**Kick-off: automatic titrator for routine laboratories**

Quality-control and contract laboratories titrate the same few substances all day. They own their instruments for ten years and pay for every repair. They want a bench titrator with interchangeable 20 ml dosing units, a magnetic stirrer and a stand. We plan 1,500 a year.

**Dosing**
- 20 ml a fill, in at least 10,000 steps, delivered within 40 s; accuracy to ISO 8655-3.
- Delivery at up to 2 bar. A blocked tip must do no damage.
- Users change reagents by hand, without tools. The bottle can stay with its dosing unit or stand on the bench.

**Sample side**
- Stirring up to 1,000 rpm under a 500 ml beaker, 125 mm tall.
- 0.3 kg of sensors held at any height, set with one hand and raised clear of that beaker.

**Place and surroundings**
- The instrument with a dosing unit on takes at most 200 mm of bench width and 350 mm of depth. The stirrer, bottle and the hoses to them stand outside that.
- At most 5.5 kg with stirrer, stand and empty bottle.
- Acids, alkalis and alcoholic solutions get spilled on it. None may reach the drives or electronics.

**Must fit**
- Square 1 litre bottles, 96 mm across flats, GL 45 neck.
- M6 hose fittings, 3 mm hoses.
- Electrodes with 12 mm shafts and BNC plugs; temperature and polarised sensors with 4 mm plugs; USB keyboard.
- Our 12 V, 30 W mains adapter.

**Repair**
- A laboratory technician replaces glass and piston within 15 minutes, with common tools.

**Cost**
- Aim for €900 to make the complete set, and €180 for each further dosing unit. Most customers will buy several.

We have our own machine shop, sheet-metal and assembly floors, and regular suppliers of castings, mouldings, extrusions, springs, glass, rubber, electronics, surface treatment and printed prototypes.

# The design

**What 20 ml at 2 bar asks of a piston**

The bore settles stroke, force and resolution together. A 21 mm bore has 346 mm², so 20 ml takes 57.7 mm of travel. At 2 bar the liquid pushes back with 0.2 × 346 = 69 N. I allow about 80 N more for the seal's friction, so the drive must give 150 N.

A 15 mm bore would need 113 mm of travel and a tower some 55 mm taller. A 30 mm bore would need only 28 mm, but 141 N for the pressure and about 115 N for friction. I keep 21 mm and give the drive 60 mm. The spare 2.3 mm runs out play after each fill.

**Where the motors live**

If each dosing unit had its own motors, no drive would have to couple at a change. But customers buy several units, and the €180 aim rules out two motors and their electronics in each. Both motors stay in the base. The unit holds glass, piston, valve, a seat for the bottle and a passive RFID tag that identifies it.

A unit beside the base would be about as wide as the base itself, 153 mm, and the pair would pass 300 mm. The unit therefore sits on top. It drops over four studs and slides 16 mm forward. The same slide brings the head of the piston rod into a T-slot, and the valve's blade into its coupling. A sprung button then latches the unit.

**Screw, belt and stepper**

An M8 x 1 screw in a bronze nut moves the piston and locks itself, so no brake is needed. A 42 mm stepper of 0.35 N m drives it through 20 and 40 teeth. That gives 400 full steps a millimetre, or 23,000 for 20 ml.

Driving the screw directly would still give 11,500 steps, but half the force: about 110 N rated instead of 220 N, against the 150 N needed.

The driver is set to 0.66 A of the motor's 1.2 A, which leaves 0.35 × 0.66 / 1.2 = 0.19 N m, doubled by the belt. With an overall efficiency of 17 %, an estimate still to be tested, the piston stalls at 2π × 0.385 × 0.17 / 0.001 = about 410 N. An encoder reports the stall. Without any seal friction, 400 N would mean 11.6 bar in the glass. At the bore of its 2.5 mm wall that makes 5.5 MPa, against 7 MPa permitted for borosilicate.

The bearing block, carriage and top plate are milled aluminium. In steel these three would add nearly 1 kg and use up the margin in mass. Two 8 mm rods guide the carriage. A hollow push rod surrounds the screw, so the load stays on the screw's axis.

**Keeping 400 N out of the carrier**

The piston tries to lift the glass off the instrument. If the polypropylene carrier held it down, it would give under load and the dose would fall short. Instead, a stainless tube is screwed into the cylinder's seat, and its 30 mm flange slides under the heads of two steel anchors on the top plate. Each takes 200 N at a lever of at most 6 mm. Its 5 mm neck sees about 110 MPa, against a yield of 190 MPa for stainless 303. For the 8 mm shank to stay fully seated on the plate and take the bending, each anchor must be tightened to about 1,200 N. In the M4 end, relieved to 3 mm, that is already 170 MPa without the twist of tightening, so a stronger steel must be chosen before release.

The play in this path is 0.1 mm at the flange, 0.25 mm in the T-slot, under 0.2 mm in the nut's thread and under 0.1 mm in the bearings. Together that is well inside the spare 2.3 mm.

**A valve that cannot siphon**

Two check valves would need no motor. But the liquid in a full bottle riding on the unit stands well above the tip, and both valves open in that direction, so titrant could siphon into the sample. I use a driven cone valve: a PPSU plug in a PTFE body, turned 90 degrees between bottle and tip.

A 28 N spring seats the cone. Its slope is 1 in 20 a side, so the contact force is at most 560 N. With a friction of 0.1 at 4.5 mm radius that asks 0.25 N m, against the gearmotor's 0.4 N m. Blade and slot lie 1 mm off centre, so the valve cannot couple half a turn out.

**Spills run off, not in**

Hood, tub, rear cover and carrier are moulded polypropylene, which stands the listed reagents. At 1,500 a year the moulds must be simple, so the hood comes from a plain open-and-shut tool. The recess for the key panel's backing and the key openings run out upright at their upper edge for that reason.

The push rod leaves the hood through a pedestal 4 mm above its gutter, with a rubber wiper. The valve coupling passes an O-ring. The key film is glued to the hood all round.

The cylinder's sleeve is transparent PPSU, tinted amber, through which bubbles can be seen. Polycarbonate would be cheaper, but the sleeve holds the glass down, and alcoholic alkali can crack polycarbonate under load. The seat it screws into is PPSU too, because strong acids attack acetal.

The stirrer's shells are ABS. The stand rod carries an O-ring in a groove, 3 mm below the stirrer's top. Without it, liquid could run down the rod into the housing of motor and speed board.

**Stirring and holding sensors**

A 12 V motor turns a steel disc with two magnets, 1 mm under the stirrer's closed top. The beaker's axis lies 88 mm in front of a 10 mm stand rod.

The clamp grips the rod by a sprung lever. The spring gives 12 N at 31 mm from the pivot, and the shoe bears at most 12.5 mm above it. With a friction of 0.2 at the shoe, 8 mm from the pivot, that leaves at least 12 × 31 / (12.5 + 0.2 × 8) = 26 N on the rod, and some 10 N of holding force for 3 N of sensors. Pressing the lever frees the clamp, so one hand both releases and moves it.

**Boards, sockets and leads**

The main board carries supply, drives and USB. The measuring board stands above it with its own isolated supply, a BNC socket and five 4 mm sockets, so that motor currents stay out of the electrode's signal. Motors and sensors stand still, so no inner lead flexes. Each of the drive's five plugs fits only its own header.

Bought parts include motors, bearings, belt, glass cylinder, FEP hoses, display and connectors.

**Building it and opening it again**

The drive is built as one frame. Chassis and boards go into the tub first, then the drive, the rear cover and the hood with its key panel. Studs, seal, anchors and latch follow from above, and the dosing unit slides on last.

For glass and piston, the technician slides the unit off, unscrews the top hose nut and the sleeve by hand and lifts the cylinder out with its piston. Opening the base is slower: studs, anchors and latch pass through the hood and must all come out.

**Check against the brief**

- *20 ml, 10,000 steps:* met, 23,000 steps.
- *Within 40 s:* met, 57.7 mm at 2 mm/s takes 29 s.
- *ISO 8655-3:* to be tested by weighing.
- *2 bar:* met by calculation, 220 N rated against 150 N.
- *Blocked tip:* not yet met, and to be tested. The valve should hold about 10 bar, close to what a stall can give. The sleeve holds the glass down with about 250 N, so at a stall the glass can lift against its silicone cushion. The screw would also lock the pressure in, and whoever then loosened the tip could be sprayed. After a stall the controller therefore runs the piston back until the pressure is gone; how far has to be tested. A dose that ends just short of a stall, or a power failure before the piston has run back, still leaves pressure behind the blocked tip, and that risk remains open. A relief valve from the cylinder to the bottle, opening just above 2 bar, must be added. It would limit that pressure and keep the glass seated. As the piston would then no longer stall, the relief valve needs a sensor that stops the dose when it opens.
- *Change by hand:* met, but only with the piston fully down and the valve at fill, where the coupling's slot lies along the slide. With the piston higher up, the push rod stands in the steel tube and locks the unit on. After a power failure in mid-stroke it stays locked until power returns, or for good if the drive has failed. A plugged hole in the tub, to wind the screw by hand, and a way to turn the valve back to fill by hand must be added.
- *Bench space:* met, 165 mm over the left hose screw and 324 mm over the BNC plug, whose lead must bend in the last 26 mm.
- *Mass:* met at 4.6 kg, partly estimated.
- *Spills:* not yet met, and to be tested, also at the O-ring round the stand rod. The screws and studs through the hood's deck still need seals. The ABS stirrer, the PET key film and the acetal latch button, clamp lever and valve coupling resist less than the polypropylene and must be wiped; soak tests of these and of the FKM seals have to show whether that is enough.
- *Stirring at 1,000 rpm:* to be tested with a full beaker.
- *Sensors:* met by calculation; three electrodes with 16 mm heads fit at once. With the clamp near the rod's top, a 120 mm electrode ends about 200 mm above the stirrer, against 125 mm.
- *Bottle:* met, the seat is about 103 by 100 mm inside. A round litre bottle of 101 mm does not fit.
- *Other interfaces:* met, with M6 fittings, 3 mm hoses, 12.5 and 14 mm holes for the shafts, a BNC, five 4 mm and two USB-A sockets.
- *12 V, 30 W:* to be tested. A stalled stirrer and the valve at its limit take (0.8 + 0.78) × 12 = 19 W. Piston and valve run in turn. The 5 V supply at its full 2 A brings this to 29 W before losses, so a full power budget must be worked out.
- *Repair in 15 minutes:* to be tested.
- *Ten years' use:* not shown. Nut, piston and valve need a wear test over the fills expected in that time.
- *Cost:* not costed. Motors kept in the base, a hood mould without slides, and stock motor, belt and bearings serve it. Quotes for both the €900 and the €180 are needed before release.

design.py (build123d, millimetres) builds the pieces and their assembly, and ends with product, the parts list, where each made piece names the folder of its shop programs. Its other words: bodies: what moves as one, the first standing still; joins: how the copies of a body hold; joints: a tree, each at 0 in the pose drawn; after: joints that move first; holds_by: the pair that keeps a setting, or hand, or load; couples: gears, screws, belts and cables; springs: their two ends; cables: drawn only; order: each copy with the way it comes from, and how far; show: about six seconds of the product at work; comes_out: pulls right out; beside: lies by the product; in_place: wound, tied or threaded where it sits; yearly: how many are made in a year; spec: the ratings, loads, sizes and flows of such a product; aside: pushed off its place meanwhile; drives: what moves each axis; tools: tool points with their payload. Part 1 of 5:

FILE: design.py
"""Bench titrator with an interchangeable 20 ml dosing unit, magnetic stirrer, stand and accessories."""

from collections import namedtuple
from functools import cache
from math import acos, cos, degrees, hypot, radians, sin, sqrt, tan

from build123d import *


# ---- Housings. Base and stirrer share one form: a white hood with a leaning head, over a grey tub.
Case = namedtuple("Case", "half length nose_z deck_z band_z head_depth plinth_y gap rebate")  # gap: the level seam under the hood; rebate: the height of the room for the tongues
BASE = Case(half=76.5, length=288, nose_z=53, deck_z=122, band_z=107, head_depth=116, plinth_y=58, gap=0.6, rebate=5)  # its hood seats on the frame, and stays clear of the tub
STIRRER = Case(half=67, length=217, nose_z=49, deck_z=66, band_z=48, head_depth=82, plinth_y=51, gap=0.2, rebate=3.2)
TILT = 30  # of the panel from upright; chin and back slope stand square to it
WALL, DRAFT, SEAM, EDGE_R = 3, 0.6, 0.2, 1
SHUT_OFF = 3  # the lean of edges along which the halves of a mould shut on each other
INSIDE_R, ROOT_R = 1.5, 1  # in ABS: the inside corners of 3 mm walls; those of 2 mm walls, and the roots of posts
LAP, LIP = 3, 1.3  # at each seam a tongue reaches behind the other wall's lip
KEEPER_YS, KEEPER_X, KEEPER_T, KEEPER_Z = (172, 192, 212, 232, 252), 68.8, 2, 102  # ribs of the hood hold the tongues from inside
FOOT_D, FOOT_H, FOOT_STEM_D = 12, 1.5, 5
TUB_CHAMFER, TUB_CORNER, TUB_RIM_Z, HEAD_FOOT_Z = 3.5, 4.5, 21.5, 18
HEAD_TOP_Z, HEAD_LENGTH = 172, 142
COVER_Y, COVER_Z = 242, 25  # the rear cover's seams: the head and the foot of the upright one
COVER_TONGUE = 4.4  # above the hood's edge, at the front of the wings; it falls toward the rear
COVER_WINDOW, COVER_FRAME = ((-50, 50), (32, 103)), 2
COVER_SCREWS = [(x, z) for x in (-57, 57) for z in (38, 96)]
BASE_FEET = [(x, y) for x in (-55, 55) for y in (74, 270)]
LEAD_IN = 0.4
WELL_D, WELL_BOSS_D = 9, 14.5  # sunk screw seats
BOSS_D = {2.9: 6.5, 3.5: 7.5}  # bosses and pilot holes by tapping screw
PILOT_D = {2.9: 2.3, 3.5: 2.8}
CLEAR_D = {3: 3.4, 4: 4.5, 3.5: 4}

# ---- Key panel, in the plane of the panel: x across, y up from the nose
FILM_HALF, FILM_Y, FILM_T, EMBOSS, EMBOSS_FLANK = 74.5, (10, 127.5), 0.254, 0.5, 45
SCREEN, SCREEN_Y, SCREEN_R = (70, 52), 93, 1.5
DISPLAY, DISPLAY_Y, WINDOW_T = (77, 60, 8), 91, 0.5  # a clear window closes the film over the display
PAD_Y, PAD_OK_R, PAD_RING, PAD_GAP = 38, 6, (9, 20.5), 2.5
KEY_SIZE = (17.5, 10.5)
SIDE_KEYS = [(-60, 48), (-39.5, 48), (39.5, 48), (60, 48), (39.5, 28), (60, 28)]
ARROW_R = 14.5
KEYS = [*SIDE_KEYS, (0, PAD_Y), (ARROW_R, PAD_Y), (-ARROW_R, PAD_Y), (0, PAD_Y + ARROW_R), (0, PAD_Y - ARROW_R)]
KEY_HOLE_D, KEY_SWITCH_H, PANEL_SPACER, PANEL_STUD_L = 5, 9.5, 6, 16  # each switch touches its key from below; key and switch give 0.25 at about 3.5 N
KEY_FREE = 0.6  # so far round each key the film isn't glued down
BACKING_HALF, BACKING_Y, BACKING_T = 70.5, (15.5, 119), 1.2  # the plate that carries the film; round it the film seals on the hood
PANEL_STUDS = [(x, y) for x in (-50, 50) for y in (PAD_Y, 113)]

# ---- Piston drive
AXIS_Y, STROKE, LEAD, SCREW_D = 124, 60, 1, 8
BLOCK_HALF, BLOCK_Y, BLOCK_Z = 35, (80, 191), (23, 38)
BLOCK_SCREWS = [(x, y) for x in (-29, 29) for y in (90, 183)]
BEARING_D, BEARING_W, BEARING_RACE, SHIM_T, BEARING_LIP_D = 19, 6, 11.5, 0.5, 16  # 698
OUTER_SHIM = (18.8, 12)  # cut from one sheet with the inner rings' shim, so that the two are equally thick
BEARING_PROUD = 0.1  # the outer rings stand out of their seat, so that the cap clamps them: the thrust stop for filling
BEARING_SEAT = 2 * BEARING_W + SHIM_T - BEARING_PROUD
CAP_SIZE, CAP_T, CAP_HOLE_D = (32, 44), 2, 15
CAP_SCREWS = [(x, y) for x in (-8, 8) for y in (-17.5, 17.5)]
COLLAR_D, COLLAR_H, SPACER_H, PULLEY_H, PULLEY_FLANGE_T, PULLEY_FLAT = 11, 1.5, 3.5, 8.5, 1, 0.5
BELT_WASHER = (30, 6.4, 1.5)  # the large pulley's lower flange, which goes on after the belt
SCREW_TOP_Z, SCREW_END_Z, LOCK_NUT_H = 118, 5.6, 3
BELT_PITCH, BELT_W, MOTOR_TEETH, SCREW_TEETH, BELT_CENTRES = 2, 6, 20, 40, 44.5  # belt 150-2GT
MOTOR_Y, BELT_TAKE_UP = AXIS_Y + BELT_CENTRES, 2  # the motor slides in slots to tension the belt
STEPPER_SIZE, STEPPER_L, STEPPER_PILOT, STEPPER_HOLES, STEPPER_SHAFT = 42, 40, 22, 31, (5, 24)  # NEMA 17 face
ENCODER_D, ENCODER_H, KEY_WAY = 30, 12, (5, 4.5)  # KEY_WAY: a groove under the block, to the motor pulley's set screw
STEPPER_SCREWS = [(x * STEPPER_HOLES / 2, y * STEPPER_HOLES / 2) for x in (-1, 1) for y in (-1, 1)]
GUIDE_X, GUIDE_D, GUIDE_PLAY, GUIDE_SEATS = 26, 8, 0.07, (6, 2)
CARRIAGE_Z, CARRIAGE_H, CARRIAGE_SIZE, FLAG = 41, 10, (70, 28), (1.6, 9)
BUSH_D, BUSH_FLANGE, PRESS = 12, (15, 2), 0.04
NUT_D, NUT_FLANGE, NUT_SPIGOT, NUT_SCREW_X, NUT_THREAD_L = 12, (28, 3), (11, 10), 10.5, 16
PUSH_D, PUSH_BORE, PUSH_BORE_L = 15, 8.5, 67
PUSH_Z = CARRIAGE_Z + CARRIAGE_H + NUT_FLANGE[1]
CLAW_Z, CLAW_SLOT, CLAW_NECK, CLAW_H = 148, (9, 3.3), 5.4, 6.5
CLAW_FLARE, CLAW_FLARE_Y, CLAW_CUTTER_D = 15, 6.5, 7  # the slot's rear mouth takes a head that stands 1.5 high or low
PLATE_HALF, PLATE_Y, PLATE_T, PLATE_OPENING = 68, (102, 239), 5, 29
PLATE_Z = BASE.deck_z - WALL - PLATE_T
PLATE_WINDOW = ((-58, 58), (200, 250))  # open to the rear, over all the main board's plugs
POST_L, POSTS = 90, [(-60, 198), (60, 198)]
HOOD_SCREWS = [(-18, 149), (18, 149)]
SHEET_T = 1.5  # brackets, bent at a radius of one thickness
SENSOR_SIZE, SENSOR_GAP, SENSOR_HOLES, SENSOR_BASE, SENSOR_BEAM = (24.5, 6.3, 10.8), 3.1, 19, 3.3, 8.2
SQUARE_NUT = (5.5, 1.8)  # DIN 562 M3; the switch's tower keeps it from turning
PISTON_SENSOR_Y, PISTON_SENSOR_Z = 96.5, (49, 109)
UPRIGHT_HALF, UPRIGHT_TOP_Z, UPRIGHT_SCREWS = 15, 113.5, [(-9, 85), (9, 85)]

# ---- Thrust path. A steel tube under the cylinder seat slides with its flange into two anchors on the top plate,
# so that the carrier takes none of the piston's force. Above its foot the push rod stands in this tube, and locks the unit on.
THRUST_D, THRUST_THREAD, THRUST_PITCH, THRUST_THREAD_L, THRUST_RELIEF = 22, 20, 1, 5.5, (18.7, 1.6)
THRUST_FLANGE, THRUST_EASE, THRUST_SLOT, THRUST_Z = (30, 3), (1, 0.6), (2.5, 1), CLAW_Z + CLAW_H + 1
ANCHORS = [(-18, AXIS_Y), (18, AXIS_Y)]
ANCHOR_D, ANCHOR_SHANK_D, ANCHOR_NECK_D, ANCHOR_PLAY, ANCHOR_HEAD_H, ANCHOR_THREAD_L, ANCHOR_RELIEF = 12, 8, 5, 0.1, 4, 4.8, 1.1

# ---- Seals. The hood is closed under the wet parts, and all its pockets are open toward the deck.
GUTTER_HALF, GUTTER_Y, GUTTER_Z = 29, 110.5, 136
PEDESTAL, PEDESTAL_R, PEDESTAL_Z, PUSH_WAY_D = (50, 20), 9, 140, 16
DECK_SEAL_T, DECK_SEAL_SQUEEZE, DECK_SEAL_EAVE, DECK_SEAL_WIPE, DECK_SEAL_GRIP = 2, 0.3, 1, 0.6, 0.3
LATCH_BAY_XS = (-62, -38.5)
ORing = namedtuple("ORing", "bore cord")
COUPLING_RING, COUPLING_GROOVE, COUPLING_WAY_D = ORing(9.5, 1.5), (9.8, 2), 12.2  # squeezed 20 %

# ---- Valve drive and latch but for the button
VALVE_AT, VALVE_TURN = (-53, 157), 90
GEARMOTOR_D, GEARMOTOR_L, GEARMOTOR_HOLES, GEARMOTOR_SHAFT, GEARMOTOR_Z = 25, 54, 17, (4, 12), 76
CRADLE_W, CRADLE_HALF, CRADLE_FLANGE = 26, 21.5, 36
CRADLE_SCREWS = [(x, y) for x in (-7, 7) for y in (-31, 31)]
HUB_D, HUB_H, HUB_SPIGOT, HUB_PIN = 16, 7, (8, 7), (3, 16)  # a steel hub bears the set screw, and drives the acetal coupling by a cross pin
COUPLING_D, COUPLING_Z, COUPLING_SLOT = 12, (GEARMOTOR_Z + GEARMOTOR_SHAFT[1], 133.5), (3.2, 5)
BLADE_X, STUB_PIN_Y = 1, 0.6  # blade, slot and the plug's pin lie off centre, so that nothing goes together half a turn out
VANE_R, VANE_T, VANE_Z, VANE_COAST = 17, 2, 95, 1  # its edge cuts the beam one degree before each end of the turn
BUTTON_D, BUTTON_NOTCH_D, BUTTON_T, BUTTON_AT, BUTTON_X, BUTTON_TRAVEL = 22, 23, 3.5, (151, 140), -75, 4
BUTTON_BOSS, LATCH_PIN_AT, LATCH_PIN, LATCH_PIN_SEAT, LATCH_PIN_THREAD = (8, 10.5), (145, 143), (4, 25), 3, 7
BUTTON_DISH, BUTTON_RAMP, WALL_RAMP = (14, 0.5), (3.5, 2), (5, 2.3)  # ramps: long and deep; with them the unit's wall presses the button in as it comes down
LATCH_KEY_AT, LATCH_KEY, LATCH_KEY_SEAT, LATCH_KEY_BOSS_D, LATCH_KEY_HOLE = (146.5, 137), (3, 16), 8, 7, (3.2, 9.5)  # a dowel keeps the button from turning
LATCH_POST, LATCH_POST_Y, LATCH_POCKET, LATCH_SINK = (18, 16.5, 26), 133, (6.5, 5), (6, 3.5)
LATCH_POST_X = BUTTON_X + BUTTON_T + BUTTON_BOSS[1] + BUTTON_TRAVEL
LATCH_SCREWS = [(LATCH_POST_X + x, LATCH_POST_Y + 4.5) for x in (4, 14)]
STUDS = [(x, y) for x in (-63, 63) for y in (178, 232)]
STUD_D, STUD_NECK_D, STUD_FOOT, STUD_NECK, STUD_HEAD, STUD_THREAD_L, STUD_SLOT = 10, 6, 3, 3.8, 2.4, 7.5, (1.5, 1.2)

# ---- Boards and rear sockets
BOARD_T, BOARD_HOLE_D = 1.6, 3.2
CHASSIS_T, CHASSIS_HALF, CHASSIS_Y, CHASSIS_Z = 1, 63, (208, 282), (12, 105)
CHASSIS_SCREWS = [(x, y) for x in (-42, 42) for y in (222, 266)]
STANDOFF_H, STANDOFF_D, PILLAR_L = 20, 4.2, 35
MAIN_Z = CHASSIS_Z[0] + STANDOFF_H
MEASURING_Z = MAIN_Z + BOARD_T + PILLAR_L
BOARD_REAR_Y = 280
PILLARS = [(x, y) for x in (-55, 55) for y in (237, 262)]
MAIN_SCREWS = [(-30, 214), (30, 214)]
Board = namedtuple("Board", "xs ys holes")
MAIN = Board((-60, 60), (209, BOARD_REAR_Y), PILLARS + MAIN_SCREWS)
MEASURING = Board((-60, 60), (232, BOARD_REAR_Y), PILLARS)
KEYBOARD_PCB = Board((-66, 66), (16, 126), PANEL_STUDS)
RFID = Board((-38, 38), (-16, 16), [(-33, 0), (33, 0)])
SPEED = Board((-14, 33.5), (12.5, 59.5), [(18, 17), (-8, 17), (8, 55)])
TAG_Y, TAG_D, TAG_T, RFID_Z, READER_COIL = 258, 25, 1, 111, (28, 22, 6)
Socket = namedtuple("Socket", "wide deep high mouth_z leg_d legs")  # legs: the holes for its thick pins, from its mouth
JACK = Socket(9, 14.5, 11, 6.5, 1.6, ((0, -13.8), (0, -7.8), (-4.7, -10.8)))
SMALL_JACK = Socket(6, 12, 7.4, 4.2, 1.6, ((0, -10.5), (0, -5.5)))  # the stirrer's, which the adapter's plug doesn't fit
JACK_D = {JACK: 5.5, SMALL_JACK: 3.5}
USB_A = Socket(14.5, 17, 15.6, 7.8, 2.3, ((-6.6, -16), (6.6, -16), (-6.6, -10.4), (6.6, -10.4)))
USB_B = Socket(12, 16.5, 11, 5.5, 2.3, ((-6, -10.4), (6, -10.4)))
MINI_DIN = Socket(14, 13, 13, 6.5, 2.2, ((0, -4.7),))
BNC = Socket(14.5, 14, 15.5, 8, 2, ((-5.1, -7.4), (5.1, -7.4)))
BANANA = Socket(10, 20, 12, 7, 1.6, ((0, -16), (0, -6)))
SUPPLY_X, STIRRER_JACK_X, USB_A_X, USB_B_X, MINI_DIN_X = -43, -30, -12.5, 5.5, (22.5, 39.5)
BNC_X, BNC_D, BNC_L, BANANA_X = -36, 9.6, 19, (-20, -4, 10, 26, 40)
SCREEN_CAN, SCREEN_CAN_AT = (20.5, 3, 0.2), (BNC_X, 250)  # over the electrometer: wide, high and thick
MAIN_SOCKETS = [(JACK, SUPPLY_X), (SMALL_JACK, STIRRER_JACK_X), (USB_A, USB_A_X), (USB_B, USB_B_X), *((MINI_DIN, x) for x in MINI_DIN_X)]
MEASURING_SOCKETS = [(BNC, BNC_X), *((BANANA, x) for x in BANANA_X)]
ROCKER_AT, ROCKER_CUTOUT = (35, 94), (19.2, 12.9)
HEADER_PITCH, SMALL_HEADER, HEADER_H = 2.5, (2, 4.5), 10  # JST XH, and the pitch and depth of PH. Each of the drive's five plugs fits its own header only
MAIN_HEADERS = {"valve sensors": (-49, 213.5, 5), "valve motor": (-38.5, 213.5, 2), "stepper": (-12, 213.5, 4), "piston sensors": (2.5, 213.5, 6), "encoder": (18, 213.5, 5),
                "rfid": (47, 213.5, 6), "measuring": (47, 222, 6), "switch": (-39, 222, 2)}
MAIN_RIBBON_AT, PANEL_RIBBON_AT = (21, 224), (52, 82)
MEASURING_HEADER, RFID_HEADER, SPEED_HEADERS = (36, 237, 6), (20, 11.5, 6), {"supply": (20, 45.5, 2), "motor": (-4, 45.5, 2)}

# ---- Dosing unit
UNIT_REAR_Y, UNIT_DECK_Z, UNIT_RIM_Z, UNIT_RIM_Y, UNIT_LIP_Y, UNIT_GAP_HALF = 287.5, 155, 172, (213, 222), 110, 30
SHOULDER_R, SEAM_STEP, EAR_LID_H = 4, 0.4, 2  # shoulders and the ear's rim stand back by a step at their seams
SEAT_XS, SEAT_YS, SEAT_R, SEAT_Z, HOLDER_T = (-54.5, 54.5), (181, 284), 26, 131.5, 2.5  # the bottle's seat, 103 by 100 inside the holder
HOLDER_FRONT_Y, HOLDER_SCREWS = 215, [(-34, 250), (34, 250)]
TOWER_HALF, TOWER_TOP_Z, TOWER_SIDE_Y, TOWER_FLOOR_Z, TOWER_WELL_R = 27, 294, 134, 192, 22.7
TOWER_WALL, SILL_Z = 2, 150
EAR_Y, EAR_R, EAR_Z, EAR_WALL, COVE = 180, 18, 279, 2, ((134, 258), (139, 270), (147, 278))
LABEL_HALF, LABEL_TOP, LABEL_DEPTH, LABEL_R = 19, 189, 0.4, 4.5
DRIP_TUBES, DRIP_D, DRIP_L, TIP_HOLE_D = [(-11, 170), (11, 170)], 14, 100, 6.5
UNIT_PLATE_HALF, UNIT_PLATE_Y, UNIT_PLATE_T, UNIT_PLATE_Z, UNIT_SLIDE = 71.8, (165, 277), 3, 125.5, 16
KEYHOLE_W, KEYHOLE_OVERRUN = {-1: 6.4, 1: 7}, 0.5  # the left slots locate, the right ones float
KEYHOLE_D, KEYHOLE_FLARE = 11, 15
RIB_T, GUIDE_RIB_YS, STUD_PLAY = 2, (166, 184), 0.5  # ribs lead the studs' heads, and stop them over the keyholes
UNIT_PLATE_SCREWS = [(-36, 172), (36, 172), (-65, 194), (65, 194)]
UNIT_PLATE_WINDOW = ((-26, 26), (200, 290))  # open to the rear, so that no ring of steel lies round the tag
CUP_D, CUP_FLOOR, CUP_H, CUP_RECESS, CUP_SCREW_R, ROD_WAY_D = 44, 9, 20, 3, 16.5, 17  # cylinder seat
CUP_SCREWS = [(CUP_SCREW_R * cos(radians(a)), CUP_SCREW_R * sin(radians(a))) for a in (30, 150, 270)]
SLEEVE_TAKE_UP = 1.5  # the sleeve never bottoms: screwed hand-tight, it clamps the glass whatever its length
SLEEVE_Z = TOWER_FLOOR_Z + CUP_FLOOR + SLEEVE_TAKE_UP
SLEEVE_TOP_Z, SLEEVE_GRIP_H, SLEEVE_D, SLEEVE_GRIP_D, SLEEVE_BORE, SLEEVE_FLUTES = 306, 23, 42, 43, 35.8, 24
SLEEVE_THREAD, SLEEVE_PITCH, SLEEVE_THREAD_L, SLEEVE_NECK_D = 40, 1.5, 12, 10  # five to six turns engage
PRESSURE_DISC, SLEEVE_LEDGE = (32.8, 10, 2), (30, 1)  # a steel disc leads the clamping force to a ledge at the sleeve's wall, and its cap bears none
BORE, GLASS_D, GLASS_NECK_D = 21, 26, 8  # 20 ml in 58 of the stroke; the rest takes up backlash
CUSHION_DS, CUSHION_T, CUSHION_SQUEEZE = (34.4, 18), 2, 0.4
GLASS_Z = TOWER_FLOOR_Z + CUP_FLOOR - CUP_RECESS
PRESSURE_DISC_Z = SLEEVE_TOP_Z - WALL - SLEEVE_LEDGE[1] - PRESSURE_DISC[2]
GLASS_SHOULDER_Z = PRESSURE_DISC_Z - CUSHION_T + CUSHION_SQUEEZE
PISTON_Z, PISTON_H, PISTON_CROWN, PISTON_LIP, PISTON_WAIST_D, PISTON_RINGS = 211, 22, 1.5, 2, 19.6, (13, 18)  # the upper ring's lip runs unbroken to the crown
CORE_BORE, BARB_D, BARB_Z, BARB_RAMP = 17, 17.6, (3.5, 4.6), 2  # the PTFE piston is a jacket; its skirt is stretched over a barb on the core and sized back in a sleeve
PISTON_RING, PISTON_RING_GROOVE = ORing(14, 2), 2.65  # squeezed 25 %, two of them press its lips against the glass
PISTON_ROD_D, PISTON_HEAD, PISTON_NECK, PISTON_THREAD_L = 8, (8, 3.05), (4.4, 5.5), 11
VALVE_D, VALVE_H, VALVE_SPIGOT, VALVE_SCREW_X, PORT_Z, PORT_FLOOR_R = 28, 24, (15, 3), 10.5, 17, 7.5
CONE_D, CONE_L, CONE_TAPER, STEM_D, PASSAGE_D, PLUG_PASSAGE_D = 10, 20, 0.1, 7, 2, 2.5
PLUG_PASSAGE_Z = PORT_Z + 0.5  # the plug sinks as it beds in
STUB_D, STUB_Z, STUB_H, STUB_BORE_L, STUB_PIN_Z, STUB_PIN_D, STUB_PIN_L, BLADE = 13, 135.5, 8.5, 7, 140.5, 3, 12, (2.8, 5, 12)
FITTING_D, FITTING_NOSE, HOSE_D, HOSE_BORE, FLARE_T = 6, (4.6, 3), 3, 1.6, 0.5  # M6 hose fittings
HOSE_SCREW_L, HOSE_SCREW_CONE = 27, (8, 10.5)
HOSE_SCREW_THREAD, HOSE_SCREW_CORE_D = (2, 7), 5  # a plain nose reaches through the untapped end of the port
HOSE_NUT_D, HOSE_NUT_L, HOSE_NUT_DEPTH, HOSE_NUT_TAP, HOSE_NUT_RIBS = 11, 20, 16, 13.5, 10
FITTING_STAND = HOSE_NUT_DEPTH - FLARE_T  # how far a fitting reaches into its nut
TOP_NUT_Z = 314
TOP_NUT_TAKE_UP = 1  # the glass's thread runs on under the nut, so that the nut seats on the flare alone

# ---- Stirrer and stand, from the middle of the stirrer's nose
STIRRER_AT = (199, 63)
STIR_Y, STAND_Y, MAT_Y, MAT_T = 85, 173, (42, 125), 0.5
SPEED_Z, POT_X, POT_BODY, POT_AXIS_H, POT_LUGS = 48, 29, (9.8, 12, 6.8), 6.5, [(-3.3, -5), (-3.3, 5)]
POT_SHAFT_D, POT_NECK_D, POT_NECK_X, POT_KNURL_XS, POT_SLOT = 6, 5, 41, (46, 52), 1
DIAL_SEAT_D = 5.97  # reamed; the knurl's two halves spring in it, so the dial goes on by hand
DIAL_X, DIAL_Y, DIAL_D, DIAL_H, DIAL_FLUTES, DIAL_TURN = 37, 27.5, 28, 29, 24, 135  # a thumbwheel that lies across the front right corner
DIAL_AT = (DIAL_Y, SPEED_Z + BOARD_T + POT_AXIS_H)  # y and z of its axis
TROUGH_X, TROUGH_R, TROUGH_MOUTH, TROUGH_WALL = DIAL_X - 1, DIAL_D / 2 + 0.4, 22.4, 2  # it turns in a closed trough, which drains to the right
DIAL_RING, GLAND, GLAND_BOSS = ORing(6, 1.5), (8.4, 2), (12, 4.5)  # seals the shaft in the trough's end wall, squeezed 20 %; the dial's hub keeps it in
STIR_MOTOR_D, STIR_MOTOR_L, STIR_MOTOR_HOLES, STIR_SHAFT, STIR_MOTOR_Z = 32, 22, 17, (3, 14), 42
BRIDGE_SIZE, BRIDGE_SCREW_X = (76, 26), 32
ROTOR_D, ROTOR_T, ROTOR_HUB, ROTOR_Z, MAGNET_D, MAGNET_H, MAGNET_R, MAGNET_SEAT = 40, 3, (10, 8), 47.5, 10, 4, 13, 0.5
STIRRER_FRONT_SCREWS, STIRRER_REAR_SCREWS = [(-52, 78), (52, 78)], [(-45, STAND_Y), (45, STAND_Y)]
FOOT_PLATE, FOOT_PLATE_Z, STIRRER_JOINT_Z = (110, 30, 10), 23, 45
STIRRER_WELLS = [(STIRRER_FRONT_SCREWS, STIRRER_JOINT_Z), (STIRRER_REAR_SCREWS, FOOT_PLATE_Z)]  # places and tops
STIRRER_FEET = [(x, y) for x in (-48, 48) for y in (64, 200)]
GROMMET_X, GROMMET_D = -30, 7
STAND_D, STAND_L, STAND_THREAD, STAND_THREAD_L = 10, 370, 8, 12
STAND_Z = FOOT_PLATE_Z + FOOT_PLATE[2]
STAND_RING, STAND_GROOVE, STAND_RING_Z = ORing(8, 1.5), (8, 2), STIRRER.deck_z - WALL  # seals the rod in the stirrer's top, squeezed 20 %

# ---- Clamp, from the rod's axis and the clamp's top
CLAMP_Z, CLAMP_H, CLAMP_R, CLAMP_WALL, CLAMP_LIFT = 305, 25, 24, 2.2, 125
CLAMP_HEAD_Y = STIR_Y - STAND_Y
ARM_HALF, ARM_TAIL_Y, ARM_BEND_Y, ARM_DROP = 11, 26, -56, (9, 13)
SLOT_D, SLOT_R, SLOT_STEP, CENTRE_HOLE_D, TIP_R, SPARE_HOLES = 14, 19, 48, 12.5, 15.5, (5, 48, 132, 175)
LEVER_HALF, LEVER_Y, LEVER_TOP, LEVER_PIVOT, LEVER_PIN_D, LEVER_TIP = 7.5, (-55, -STAND_D / 2), (4, 0.5), (-13, -12), 2, 6
LEVER_SPRING_Y, LEVER_FLOOR = -44, -22
TIP_RING, TIP_SHAFT_L, TIP_END_Z, TIP_LIFT = ORing(6, 1.5), 85, 155, 150  # the tip hangs on a ring that grips its shaft, and is set for height by hand

# ---- Loose things: place and turn on the bench, and sizes
BOTTLE_AT, BOTTLE_TURN, BOTTLE_FLATS, BOTTLE_R, BOTTLE_H, BOTTLE_WALL = (-180, 215), 8, 96, 28, 226, 3.5
BOTTLE_WAIST, BOTTLE_WAIST_Z = 0.6, (33, 116)  # set back for a label
NECK_D, NECK_BORE, BOTTLE_CAP = 45, 30, (53, 29)  # GL 45
ADAPTER_PORT_X, ADAPTER_TOP_Z = -9, 234
VESSEL_AT, VESSEL_H, ELECTRODE_D, ELECTRODE_L = (226, 241), 144, 12, 120
SHIELD_AT, SHIELD_TURN, SHIELD_FRONT, SHIELD_SIDE, SHIELD_H, SHIELD_T, SHIELD_R, SHIELD_BEND = (203, 53), -4, 152, 166, 318, 3, 6, 85
RACK_AT, RACK_TURN, RACK_SIZE, RACK_HOLES, RACK_PITCH, RACK_HOLE_D, RACK_WALL, RACK_LIFT = (-224, 115), -3, (218, 86, 24), (8, 3), (26, 25), 10, 2, 1.5
KEYBOARD_AT, KEYBOARD_TURN, KEYBOARD_SIZE, KEYBOARD_SLOPE, KEY_PITCH = (163, -55), 1, (210, 96, 9), 4.5, 13.6
KEYBOARD_NOSE_R, KEYBOARD_LID_T, KEYBOARD_EAVE = 7, 5, 3

# ---- Coil springs: wire, outside, active coils, free length, fitted length
Spring = namedtuple("Spring", "wire outer coils free fitted")
LATCH_SPRING = Spring(0.5, 6, 5, 13, BUTTON_TRAVEL + LATCH_POCKET[1])
VALVE_SPRING = Spring(1.1, 10.5, 3, 13, 7.5)  # 28 N, which gives 10 bar on the cone: as much as the stalled piston
CLAMP_SPRING = Spring(0.8, 7, 10, 31, 23)


# ======== Features that the pieces share. Each works on the part being built.
ADD, CUT, KEEP = Mode.ADD, Mode.SUBTRACT, Mode.INTERSECT
FAR = 400
PANEL = Plane(origin=(0, 0, BASE.nose_z), x_dir=(1, 0, 0), z_dir=(0, -cos(radians(TILT)), sin(radians(TILT))))
REAR = Plane(origin=(0, 0, 0), x_dir=(1, 0, 0), z_dir=(0, -1, 0))  # x and z as drawn, heights toward the front
ORIGIN = [(0, 0)]


def lean(height, angle=DRAFT):
    return abs(height) * tan(radians(angle))


def both(half):
    return (-half, half)


def around(middle, size):
    return (middle - size / 2, middle + size / 2)


def grown(span, by):
    return (span[0] - by, span[1] + by)


def shifted(points, by):
    return [(x + by[0], y + by[1]) for x, y in points]


def polar(radius, angle):
    return (radius * cos(radians(angle)), radius * sin(radians(angle)))


def rectangle(xs, ys, z=0, radius=0, on=Plane.XY):
    with BuildSketch(on.offset(z)) as plan:
        with Locations((sum(xs) / 2, sum(ys) / 2)):
            if radius:
                RectangleRounded(xs[1] - xs[0], ys[1] - ys[0], radius)
            else:
                Rectangle(xs[1] - xs[0], ys[1] - ys[0])
    return plan.sketch


def block(xs, ys, zs, radius=0, draft=0, mode=ADD, on=Plane.XY):
    """A rectangle at zs[0], carried to zs[1]; draft narrows it on the way."""
    if not draft:
        return extrude(rectangle(xs, ys, zs[0], radius, on), zs[1] - zs[0], dir=on.z_dir, mode=mode)
    less = lean(zs[1] - zs[0], draft)
    return loft([rectangle(xs, ys, zs[0], radius, on), rectangle(grown(xs, -less), grown(ys, -less), zs[1], radius and radius - less, on)], ruled=True, mode=mode)


def rounds(places, d, zs, draft=0, mode=ADD, on=Plane.XY):
    """Pins, bosses or holes of diameter d at zs[0], carried to zs[1]; draft narrows them on the way."""
    height = abs(zs[1] - zs[0])
    radii = (d / 2, d / 2 - lean(height, draft))[::1 if zs[1] > zs[0] else -1]
    planes = [Plane(on.from_local_coords((x, y, min(zs))), on.x_dir, on.z_dir) for x, y in places]
    add([Solid.make_cone(*radii, height, p) if draft else Solid.make_cylinder(d / 2, height, p) for p in planes], mode=mode)


def holes(places, d, zs, draft=0, on=Plane.XY):
    rounds(places, d, zs, draft, CUT, on)


def slots(places, d, travel, zs):
    """Slots along y, for what is d across and moves by travel."""
    with BuildSketch(Plane.XY.offset(zs[0])) as plan:
        with Locations(*places):
            SlotCenterToCenter(travel, d, rotation=90)
    extrude(plan.sketch, zs[1] - zs[0], mode=CUT)


def prism(points, span, on=Plane.YZ, mode=ADD):
    """A polygon carried across span; on the side plane its points are (y, z) and span is in x."""
    with BuildSketch(on.offset(span[0])) as outline:
        with BuildLine():
            Polyline(*points, close=True)
        make_face()
    return extrude(outline.sketch, span[1] - span[0], dir=on.z_dir, mode=mode)


def turned(points, mode=ADD):
    """A profile of (diameter, z) revolved about Z."""
    with BuildSketch(Plane.XZ) as profile:
        with BuildLine():
            Polyline(*[(d / 2, z) for d, z in points], close=True)
        make_face()
    return revolve(profile.sketch, Axis.Z, mode=mode)


def ring_groove(d, zs):
    """A groove down to d in a round piece."""
    turned([(d, zs[0]), (FAR, zs[0]), (FAR, zs[1]), (d, zs[1])], CUT)


def drilled(at, along, *steps, point=True):
    """A hole of stepped (diameter, depth) from a point, ending in the drill's cone."""
    rim, top = [(0, 0)], 0
    for d, depth in steps:
        rim, top = [*rim, (d / 2, top), (d / 2, depth)], depth
    rim.append((0, top + point * steps[-1][0] / 2 / tan(radians(59))))
    cutter = Solid.revolve(Face(Wire.make_polygon([(r, 0, z) for r, z in rim])), 360, Axis.Z)
    add(Plane(at, z_dir=along) * cutter, mode=CUT)


def seats(places, d, zs):
    """Fitted bores with a lead-in at their mouth, zs[0]."""
    holes(places, d, zs)
    holes(places, d + 2 * LEAD_IN, (zs[0], zs[0] + (LEAD_IN if zs[1] > zs[0] else -LEAD_IN)), 45)


TAP_DRILL, COUNTERSINK_D = {3: 2.5, 4: 3.3, 6: 5, 8: 6.8}, 6.8


def tapped(at, along, d, depth, drill_depth):
    drilled(at, along, (d, depth), (TAP_DRILL[d], drill_depth))


def countersunk(places, z, way):
    """Seats for ISO 10642 M3 heads in the face at z, which looks along way (1 up, -1 down)."""
    rounds(places, COUNTERSINK_D, (z, z - way * (COUNTERSINK_D - 3) / 2), 45, CUT)


def screw_bosses(places, size, zs, through=0):
    """Cored bosses for tapping screws, from the root at zs[0] to the face at zs[1]."""
    rounds(places, BOSS_D[size], zs[::-1], -DRAFT)
    holes(places, PILOT_D[size], (zs[1], zs[0] + through), 0.55)


def screw_wells(places, zs, clear):
    """Hollow posts from the outer face at zs[0] to their end at zs[1]; the screw's head lies inside."""
    way = 1 if zs[1] > zs[0] else -1
    rounds(places, WELL_BOSS_D, (zs[1], zs[0] + way), -DRAFT)
    holes(places, WELL_D, (zs[1] - way * WALL, zs[0] - way), -DRAFT)
    holes(places, clear, zs)


def circles(part, z, *ds):
    """The part's arcs at height z that have about one of these diameters."""
    return [e for e in part.edges().filter_by(GeomType.CIRCLE).filter_by_position(Axis.Z, *around(z, 0.1)) if any(abs(2 * e.radius - d) < 1 for d in ds)]


def bent(points, thickness, span, on=Plane.YZ, radius=None):
    """A strip along its middle line, with round bends, carried across span."""
    with BuildSketch(on.offset(span[0])) as section:
        with BuildLine():
            FilletPolyline(*points, radius=(radius or thickness) + thickness / 2)
        trace(line_width=thickness)
    return extrude(section.sketch, span[1] - span[0], dir=on.z_dir)


def head_point(case, up, deep):
    """(y, z) of a point that lies up the panel from the nose, and deep behind it."""
    s, c = sin(radians(TILT)), cos(radians(TILT))
    return (up * s + deep * c, case.nose_z + up * c - deep * s)


def on_face(case, deep, z):
    """(y, z) at height z on a plane parallel to the panel."""
    return (deep / cos(radians(TILT)) + (z - case.nose_z) * tan(radians(TILT)), z)


def on_slope(case, up, z):
    """(y, z) at height z on a plane square to the panel."""
    return (up / sin(radians(TILT)) - (z - case.nose_z) / tan(radians(TILT)), z)


def half_at(case, z):
    return case.half - (z - HEAD_FOOT_Z) * tan(radians(DRAFT))


def rear_at(case, z):
    return case.length - lean(z - case.band_z)


def between_sides(case, inset):
    """Keeps what lies between the hood's drafted sides."""
    prism([(way * (half_at(case, z) - inset), z) for way, z in ((-1, 0), (1, 0), (1, FAR), (-1, FAR))], both(FAR), REAR, KEEP)


# ======== Housings
def hood_rim(case):
    """The hood's lower edge in side view, from the nose to the rear."""
    return [(0, case.nose_z), on_slope(case, 0, HEAD_FOOT_Z), on_face(case, case.head_depth, HEAD_FOOT_Z), on_face(case, case.head_depth, case.band_z), (case.length, case.band_z)]


def hood_crown(case, inset):
    """The hood's top in side view, from the rear to the front."""
    deck, top = case.deck_z - inset, HEAD_TOP_Z - inset
    head = [on_slope(case, HEAD_LENGTH - inset, deck), on_slope(case, HEAD_LENGTH - inset, top), on_face(case, inset, top)] if case is BASE else [on_face(case, inset, deck)]
    return [(rear_at(case, deck) - inset, deck), *head]


@cache
def hood_body(case):
    with BuildPart() as body:
        prism(hood_rim(case) + hood_crown(case, 0), both(FAR))
        between_sides(case, 0)
        if case is BASE:
            fillet([e for e in body.edges() if e.center().Z > case.deck_z + 1 and not (abs(e.center().X) > 1 and e.center().Y > 80) or e.center().Y < 40 and e.center().Z > case.nose_z + 1], EDGE_R / 2)
        else:
            fillet([e for e in body.edges() if e.center().Z > case.nose_z + 1], EDGE_R)
    return body.part


def lap_step_z(case):
    """Below this the tub stands so far inside the head's cheeks that they need no rebate."""
    return (TUB_RIM_Z + case.band_z) / 2 + 1


def rebate(case, inset):
    """What lies behind the hood's lip, along its slanted, level and rear edges; with an inset, the room for a tongue."""
    deep, top, front = case.head_depth - LAP - SEAM + inset, case.band_z + case.rebate - inset, on_face(case, case.head_depth + inset, lap_step_z(case))[0]
    corner = (front, case.nose_z + (front - on_face(case, deep, case.nose_z)[0]) / tan(radians(TILT)))
    with BuildPart() as room:
        prism([(front - lean(corner[1] - 1), 1), corner, on_face(case, deep, top), (rear_at(case, top) - LIP - inset, top), (case.length + lean(case.band_z - 1) - LIP - inset, 1)], both(FAR))
        between_sides(case, LIP + inset)
    return room.part


@cache
def hood_room(case):
    with BuildPart() as room:
        prism([on_face(case, WALL, 1), (case.length - WALL + lean(case.band_z - 1), 1), *hood_crown(case, WALL)], both(FAR))
        between_sides(case, WALL)
        if case is STIRRER:  # round inside corners, which run out above the tub's chin
            fillet([e for e in room.edges() if e.center().Z > 2], INSIDE_R)
            with BuildPart():
                prism([on_face(case, WALL, 1), on_slope(case, WALL + 1, 1), head_point(case, WALL + 1, WALL)], both(FAR))
                between_sides(case, WALL)
        add(rebate(case, 0))
    return room.part


def cover_seam(z, behind=0):
    """(y, z) at height z on the tub's edge before the rear cover, which leans back toward its foot; or so far behind that edge."""
    return (COVER_Y + behind + (BASE.band_z - z) * tan(radians(SHUT_OFF)), z)


def cover_sill(y, above=0):
    """(y, z) on the tub's edge under the cover's wings; or so far above that edge."""
    return (y, COVER_Z + above + (y - cover_seam(COVER_Z)[0]) * tan(radians(SHUT_OFF)))  # it rises toward the rear instead of lying level, and the cover slides on along it


REAR_RIM_Y, REAR_RIM_Z = cover_sill(BASE.length - WALL - 1)  # from here on the tub's edge is level


def tub_rim(case):
    """The tub's upper edge in side view, from the chin's lip to the rear."""
    seam, top, lip = case.head_depth + SEAM, case.band_z - case.gap, WALL + SEAM
    rear = [cover_seam(top), cover_seam(COVER_Z), (REAR_RIM_Y, REAR_RIM_Z), (FAR, REAR_RIM_Z)] if case is BASE else [(FAR, top)]
    return [head_point(case, 0, lip), head_point(case, WALL, lip), on_slope(case, WALL, TUB_RIM_Z), on_face(case, seam, TUB_RIM_Z), on_face(case, seam, top), *rear]


def tub_half(case, z):
    """The tub fits inside the head's cheeks below, and ends flush with the hood above."""
    low, high = half_at(case, TUB_RIM_Z) - WALL - SEAM, half_at(case, case.band_z)
    return low + (high - low) * (z - TUB_RIM_Z) / (case.band_z - TUB_RIM_Z)


def tub_plan(case, z, at, inset):
    with BuildSketch(Plane.XY.offset(z)) as plan:
        add(rectangle(both(tub_half(case, at) - inset), grown((case.plinth_y - lean(at), case.length + (at - case.band_z) * tan(radians(DRAFT))), -inset)))
        chamfer(plan.vertices().group_by(Axis.Y)[0], TUB_CORNER - inset * (2 - sqrt(2)))
    return plan.sketch


@cache
def tub_body(case, inset=0):
    knee, ease = FOOT_H + TUB_CHAMFER + inset * tan(radians(22.5)), TUB_CHAMFER - inset * (1 - tan(radians(22.5)))
    rows = [(FOOT_H + inset, knee, ease), (knee, knee, 0), (case.band_z + LAP, case.band_z + LAP, 0)]
    with BuildPart() as body:
        loft([tub_plan(case, z, at, inset + less) for z, at, less in rows], ruled=True)
        if case is STIRRER and inset:  # round inside corners
            fillet([e for e in body.edges() if e.center().Z < case.band_z], INSIDE_R)
    return body.part


def tongue_room(case):
    """Where the tub's wall runs on past its rim: inside the cheeks, in the hood's rebate, and behind the rear cover's lower lip."""
    with BuildPart() as room:
        prism([on_face(case, case.head_depth + way * LAP, z) for way, z in ((-1, TUB_RIM_Z), (1, TUB_RIM_Z), (1, case.band_z), (-1, case.band_z))], both(FAR))
        between_sides(case, WALL + SEAM)
        add(rebate(case, SEAM))
        if case is BASE:
            block(both(FAR), (COVER_Y - 1, FAR), (0, FAR), mode=CUT)
            block(both(tub_half(case, COVER_Z) - LIP - SEAM - lean(case.length - COVER_Y)), (COVER_Y - 1, rear_at(case, COVER_Z) - LIP - SEAM), (COVER_Z, REAR_RIM_Z + LAP), draft=DRAFT)
    return room.part


def tub_rebate():
    """Inside the tub's upright rear edges, for the cover's tongues."""
    with BuildPart() as room:
        add(tub_body(BASE, LIP))
        prism([cover_seam(REAR_RIM_Z + LAP, -LAP), cover_seam(FAR, -LAP), (FAR, FAR), (FAR, REAR_RIM_Z + LAP)], both(FAR), mode=KEEP)
    return room.part


def tub_shell(case, feet):
    """The tub with its chin, which closes the head from below."""
    rim = tub_rim(case)
    add(tub_body(case))
    prism([rim[0], rim[1], rim[2], on_slope(case, 0, TUB_RIM_Z - WALL)], both(half_at(case, case.nose_z) - WALL - SEAM))
    add(tub_body(case, WALL), mode=CUT)
    with BuildPart() as kept:
        prism([*rim, (FAR, 0), (0, 0)], both(FAR))
        add(tongue_room(case))
    add(kept.part, mode=KEEP)
    holes(feet, FOOT_STEM_D, (FOOT_H, FOOT_H + WALL))


def panel_opening(xs, ys, deep):
    """A recess or window in the hood's front wall. Its upper side runs out upright, so that the mould needs no slide."""
    ramp = deep * tan(radians(91 - TILT))
    loft([rectangle(xs, ys, -deep, on=PANEL), rectangle(grown(xs, 0.04 * deep), (ys[0], ys[1] + ramp), 0, on=PANEL)], ruled=True, mode=CUT)


def slope_pockets(wall, mode):
    """The gutter round the push rod, the bay for latch post and valve coupling, and two screw wells."""
    wells = [(around(x, WELL_D), y - WELL_D / 2, BASE.deck_z, 4) for x, y in HOOD_SCREWS]
    for xs, front, floor, radius in [(both(GUTTER_HALF), GUTTER_Y, GUTTER_Z, 6), (LATCH_BAY_XS, LATCH_POST_Y - 0.5, BASE.deck_z, 1), *wells]:
        block(grown(xs, wall), (front - wall, SEAT_YS[0] + wall), (floor - wall, HEAD_TOP_Z), radius + wall, -DRAFT, mode)


def pedestal(inset, zs, mode=ADD):
    """The deck seal's seat, which stands clear of what runs down the gutter."""
    block(around(0, PEDESTAL[0] - 2 * inset), around(AXIS_Y, PEDESTAL[1] - 2 * inset), zs, PEDESTAL_R - inset, -DRAFT, mode)


def keepers():
    """Ribs that hang from the deck, inside the tongues of tub and cover; their feet lead those in."""
    under, top, knee, wall = BASE.deck_z - WALL, BASE.band_z + BASE.rebate, BASE.band_z - LAP, half_at(BASE, BASE.band_z) - WALL
    with BuildPart() as ribs:
        for y in KEEPER_YS:
            block((0, BASE.half), around(y, KEEPER_T), (under, KEEPER_Z), draft=DRAFT)
        prism([(KEEPER_X, under), (KEEPER_X + lean(under - KEEPER_Z), KEEPER_Z), (wall - 2, KEEPER_Z), (wall - SEAM - lean(top - knee), knee), (wall - SEAM, top), (wall + 1, top), (wall + 1, under)], both(FAR), REAR, KEEP)
        mirror(about=Plane.YZ)
    return ribs.part


DISPLAY_OPENING = (around(0, DISPLAY[0] + 1), around(DISPLAY_Y, DISPLAY[1] + 1))


def make_hood():
    under = BASE.deck_z - WALL
    with BuildPart() as hood:
        add(hood_body(BASE))
        add(hood_room(BASE), mode=CUT)
        slope_pockets(WALL, ADD)
        screw_bosses(shifted([(x, -y) for x, y in RFID.holes], (0, TAG_Y)), 2.9, (under, RFID_Z), through=1)
        add(hood_body(BASE), mode=KEEP)
        add(keepers())
        slope_pockets(0, CUT)
        pedestal(0, (PEDESTAL_Z, GUTTER_Z))
        pedestal(WALL - 0.5, (PEDESTAL_Z - WALL, GUTTER_Z - WALL), CUT)
        holes([(0, AXIS_Y)], PUSH_WAY_D, (GUTTER_Z - WALL, PEDESTAL_Z))
        holes(ANCHORS, ANCHOR_SHANK_D + 0.6, (GUTTER_Z - WALL, PEDESTAL_Z))
        holes(HOOD_SCREWS + STUDS, CLEAR_D[4], (under, BASE.deck_z))
        holes(LATCH_SCREWS, CLEAR_D[3], (under, BASE.deck_z))
        seats([VALVE_AT], COUPLING_WAY_D, (under, BASE.deck_z))
        panel_opening(both(BACKING_HALF + SEAM), grown(BACKING_Y, SEAM), BACKING_T)  # for backing plate, display, keys and studs
        block(*DISPLAY_OPENING, (-WALL, 0), mode=CUT, on=PANEL)  # square at the top, where the film needs its land
        for places, size in ((KEYS, KEY_HOLE_D), (PANEL_STUDS, CLEAR_D[3])):
            for x, y in places:
                panel_opening(around(x, size), around(y, size), WALL)
        with BuildPart(mode=CUT):  # the rear cover's seam runs on across the band
            block(both(FAR), around(COVER_Y, 0.8), (BASE.band_z, HEAD_TOP_Z))
            prism([(way * (half_at(BASE, z) - 0.5), z) for way, z in ((-1, 0), (1, 0), (1, BASE.deck_z - 0.5), (-1, BASE.deck_z - 0.5))], both(FAR), REAR, CUT)
    return hood.part


def make_deck_seal():
    """Wipes the push rod, and drips off beyond its seat."""
    zs = (0, DECK_SEAL_T)
    with BuildPart() as seal:
        block(*(around(0, size + 2 * DECK_SEAL_EAVE) for size in PEDESTAL), zs, PEDESTAL_R + DECK_SEAL_EAVE)
        holes(ORIGIN, PUSH_D - DECK_SEAL_WIPE, zs)
        holes(shifted(ANCHORS, (0, -AXIS_Y)), ANCHOR_SHANK_D - DECK_SEAL_GRIP, zs)
    return seal.part


def make_tub():
    with BuildPart() as tub:
        tub_shell(BASE, BASE_FEET)
        add(tub_rebate(), mode=CUT)
        screw_wells(BLOCK_SCREWS, (FOOT_H, BLOCK_Z[0]), CLEAR_D[4])
        screw_wells(POSTS, (FOOT_H, PLATE_Z - POST_L), CLEAR_D[4])
        screw_bosses(CHASSIS_SCREWS, 2.9, (FOOT_H + WALL, CHASSIS_Z[0]), through=-1.5)
    return tub.part


def cover_body(inset, ahead=0, below=0, top=-BASE.gap, fall=DRAFT):
    """The rear cover's outside, or what lies inset in it, carried ahead of and below its edges. Its wings are drafted toward the rear; its top starts so high over the hood's edge, and falls."""
    with BuildPart() as body:
        side = [(tub_half(BASE, min(z, BASE.band_z)) - inset, z) for z in (0, BASE.band_z, BASE.deck_z)]  # upright inside the hood
        loft([Face(Wire.make_polygon([(way * (half - (y - COVER_Y) * tan(radians(DRAFT))), y, z) for way in (1, -1) for half, z in side[::way]])) for y in (0, FAR)], ruled=True)
        prism([cover_seam(0, SEAM - ahead), (rear_at(BASE, 0) - inset, 0), (rear_at(BASE, 0) + lean(FAR) - inset, FAR), cover_seam(FAR, SEAM - ahead)], both(FAR), mode=KEEP)
        high = BASE.band_z + top
        prism([cover_sill(0, SEAM - below), cover_sill(FAR, SEAM - below), (FAR, high - lean(FAR - COVER_Y, fall)), (COVER_Y, high), (0, high)], both(FAR), mode=KEEP)
    return body.part


def cover_rebate(below):
    """Behind the cover's lower lip."""
    top = REAR_RIM_Z + LAP + SEAM
    with BuildPart() as room:
        add(cover_body(LIP, 2 * LAP, below))
        prism([(0, 0), (BASE.length, 0), (BASE.length, top), (0, top + lean(BASE.length))], both(FAR), mode=KEEP)
    return room.part

def make_rear_cover():
    inner, seat = -CHASSIS_Y[1], -CHASSIS_Y[1] - WALL
    with BuildPart() as cover:
        add(cover_body(0))
        add(cover_body(LIP + SEAM, LAP, top=COVER_TONGUE, fall=SHUT_OFF))  # tongues
        add(cover_body(WALL, 2 * LAP, LAP, top=2 * LAP), mode=CUT)
        rounds(COVER_SCREWS, 11.5, (inner, seat - 0.5), -DRAFT, on=REAR)
        block(*(grown(span, COVER_FRAME) for span in COVER_WINDOW), (inner, seat - 0.5), 4 + COVER_FRAME, -DRAFT, on=REAR)  # the window's frame bears on the chassis
        add(cover_rebate(LAP), mode=CUT)
        block(*COVER_WINDOW, (inner, -BASE.length - 1), 4, -3, CUT, REAR)
        holes(COVER_SCREWS, 7, (seat, -BASE.length - 1), -DRAFT, REAR)
        holes(COVER_SCREWS, CLEAR_D[3], (inner, seat), on=REAR)
    return cover.part


def make_panel_backing():
    zs = (0, BACKING_T)
    with BuildPart() as backing:
        block(both(BACKING_HALF), BACKING_Y, zs, 2)
        block(around(0, DISPLAY[0] + 0.6), around(DISPLAY_Y, DISPLAY[1] + 0.6), zs, 1, mode=CUT)
        extrude(key_outlines(-KEY_FREE), BACKING_T, mode=CUT)
        holes(PANEL_STUDS, 3, zs)
    return backing.part


def key_outlines(inset):
    """Six side keys, four arrows and the middle key."""
    with BuildSketch() as keys:
        with Locations((0, PAD_Y)):
            Circle(PAD_RING[1] - inset)
            Circle(PAD_RING[0] + inset, mode=CUT)
            for angle in (45, -45):
                Rectangle(3 * PAD_RING[1], PAD_GAP + 2 * inset, rotation=angle, mode=CUT)
            Circle(PAD_OK_R - inset)
        with Locations(*SIDE_KEYS):
            RectangleRounded(KEY_SIZE[0] - 2 * inset, KEY_SIZE[1] - 2 * inset, 2 - inset)
    return keys.sketch


def key_pillows(z, mode=ADD):
    """The keys' undersides (z = 0) or tops (z = FILM_T)."""
    inset = (FILM_T - z) * tan(radians(EMBOSS_FLANK / 2))
    extrude(Plane.XY.offset(z) * key_outlines(inset), EMBOSS, taper=90 - EMBOSS_FLANK, mode=mode)


def make_key_film():
    with BuildPart() as film:
        block(both(FILM_HALF), FILM_Y, (0, FILM_T))
        key_pillows(FILM_T)
        key_pillows(0, CUT)
        block(around(0, SCREEN[0]), around(SCREEN_Y, SCREEN[1]), (0, FILM_T), SCREEN_R, mode=CUT)
    return film.part


def make_display_window():
    with BuildPart() as window:
        block(around(0, DISPLAY[0]), around(0, DISPLAY[1]), (0, WINDOW_T), 1)
    return window.part


# ======== Dosing unit: the carrier with its tower
UNIT_SLOPE = HEAD_LENGTH + SEAM
UNIT_PLATE_TOP = UNIT_PLATE_Z + UNIT_PLATE_T


def tower_half(z):
    return TOWER_HALF - (z - UNIT_DECK_Z) * tan(radians(0.55))


def tower_plan(z, inset):
    half = tower_half(z) - inset
    with BuildSketch(Plane.XY.offset(z)) as plan:
        with Locations((0, AXIS_Y)):
            Circle(half - 0.2)
        add(rectangle(both(half), (60, TOWER_SIDE_Y - inset)))
    return plan.sketch


def ear_plan(z, inset, front):
    with BuildSketch(Plane.XY.offset(z)) as plan:
        add(rectangle(both(tower_half(z) - inset), (front, EAR_Y + tower_half(z) - tower_half(EAR_Z) - inset)))
        fillet(plan.vertices().group_by(Axis.Y)[-1], EAR_R - inset)
    return plan.sketch


def tower_well(wall, floor):
    """The well in which the sleeve stands, or its outside."""
    rounds([(0, AXIS_Y)], 2 * (TOWER_WELL_R + wall), (TOWER_FLOOR_Z - floor, TOWER_TOP_Z + 1), -0.55, CUT)


def bottle_seat(wall, mode):
    """The bottle's seat, open toward the rear between the shoulders; or its outside."""
    zs = (SEAT_Z - wall, UNIT_RIM_Z + 1)
    block(grown(SEAT_XS, wall), grown(SEAT_YS, wall), zs, SEAT_R + wall, -DRAFT, mode)
    block(grown(SEAT_XS, wall), (UNIT_RIM_Y[1], SEAT_YS[1] + wall), zs, 0, -DRAFT, mode)
    prism([(way * (UNIT_GAP_HALF + wall + lean(z - SILL_Z + wall, 5)), z) for way, z in ((-1, SILL_Z - wall), (1, SILL_Z - wall), (1, UNIT_RIM_Z + 1), (-1, UNIT_RIM_Z + 1))], (-FAR, -UNIT_RIM_Y[1]), REAR, mode)


def tray_top(inset):
    rim, deck = UNIT_RIM_Z - inset, UNIT_DECK_Z - inset
    return [(UNIT_REAR_Y - inset - lean(rim - BASE.deck_z), rim), (UNIT_RIM_Y[1] + inset * 0.6, rim), (UNIT_RIM_Y[0] + inset * 0.6, deck)]


def carrier_sole():
    """The carrier's underside in side view, from the tower's toe to the rear."""
    toe = HEAD_TOP_Z + SEAM
    return [on_face(BASE, 0, toe), on_slope(BASE, UNIT_SLOPE, toe), on_slope(BASE, UNIT_SLOPE, BASE.deck_z), (UNIT_REAR_Y, BASE.deck_z)]


def beside_cove(*rest):
    """A side view that begins with the ear's underside and closes through the given points."""
    with BuildSketch(Plane.YZ) as side:
        with BuildLine():
            ThreePointArc(*COVE)
            Polyline(COVE[-1], (EAR_Y + 1, EAR_Z), *rest, COVE[0])
        make_face()
    return side.sketch


def drain(y):
    """Under the ear the deck falls toward the bottle's seat."""
    return (y, UNIT_DECK_Z - lean(y - TOWER_SIDE_Y))


@cache
def carrier_body():
    with BuildPart() as body:
        prism([(UNIT_LIP_Y, BASE.deck_z), (UNIT_REAR_Y, BASE.deck_z), *tray_top(0), (UNIT_LIP_Y, UNIT_DECK_Z)], both(FAR))
        fillet(body.edges().filter_by(Axis.X).group_by(Axis.Z)[-1].sort_by(Axis.Y)[0], SHOULDER_R)
        sides = [(half_at(BASE, z) - step, z) for z, step in ((0, 0), (UNIT_DECK_Z, 0), (UNIT_DECK_Z, SEAM_STEP), (FAR, SEAM_STEP))]
        prism(sides + [(-x, z) for x, z in sides[::-1]], both(FAR), REAR, KEEP)
        bottle_seat(0, CUT)
        prism([drain(TOWER_SIDE_Y), drain(UNIT_RIM_Y[0]), (UNIT_RIM_Y[0], UNIT_DECK_Z + 1), (TOWER_SIDE_Y, UNIT_DECK_Z + 1)], both(TOWER_HALF + 1.5), mode=CUT)
        loft([tower_plan(z, 0) for z in (UNIT_DECK_Z - WALL, TOWER_TOP_Z)], ruled=True)
        with BuildPart():  # the ear that parks the tip, on its cove
            loft([ear_plan(z, 0, AXIS_Y) for z in (COVE[0][1], TOWER_TOP_Z)], ruled=True)
            extrude(beside_cove((EAR_Y + 1, TOWER_TOP_Z), (AXIS_Y, TOWER_TOP_Z), (AXIS_Y, COVE[0][1])), FAR, both=True, mode=KEEP)
        prism([*carrier_sole(), (FAR, BASE.deck_z), (FAR, FAR), on_face(BASE, 0, FAR)], both(FAR), mode=KEEP)
    return body.part


@cache
def carrier_room():
    with BuildPart() as room:
        prism([(60, BASE.band_z), (UNIT_REAR_Y - WALL + lean(BASE.deck_z - BASE.band_z), BASE.band_z), *tray_top(WALL), (60, UNIT_DECK_Z - WALL)], both(FAR))
        between_sides(BASE, WALL)
        bottle_seat(WALL, CUT)
        with BuildPart():
            loft([tower_plan(z, TOWER_WALL) for z in (UNIT_DECK_Z - WALL, TOWER_TOP_Z)], ruled=True)
            block(both(FAR), (AXIS_Y - 12.5, FAR), (TOWER_FLOOR_Z - WALL, FAR), draft=-DRAFT, mode=CUT)
            tower_well(TOWER_WALL, WALL)
            prism([on_face(BASE, WALL, 0), (FAR, 0), (FAR, FAR), on_face(BASE, WALL, FAR)], both(FAR), mode=KEEP)
        rounds(DRIP_TUBES, DRIP_D + 0.4, (UNIT_DECK_Z - WALL, UNIT_DECK_Z))
        inside, notch, (long, deep) = WALL - half_at(BASE, BUTTON_AT[1]), PANEL.to_local_coords(Vector(0, *BUTTON_AT)).Z, WALL_RAMP
        ramp = [(inside + deep * k, UNIT_SLOPE + long * (1 + k)) for k in (-1.1, 0.2)]
        prism([*ramp, (ramp[1][0], ramp[0][1])], (notch, notch + UNIT_SLIDE + BUTTON_D / 2), PANEL)  # inside the left wall's edge, before the notch
    return room.part
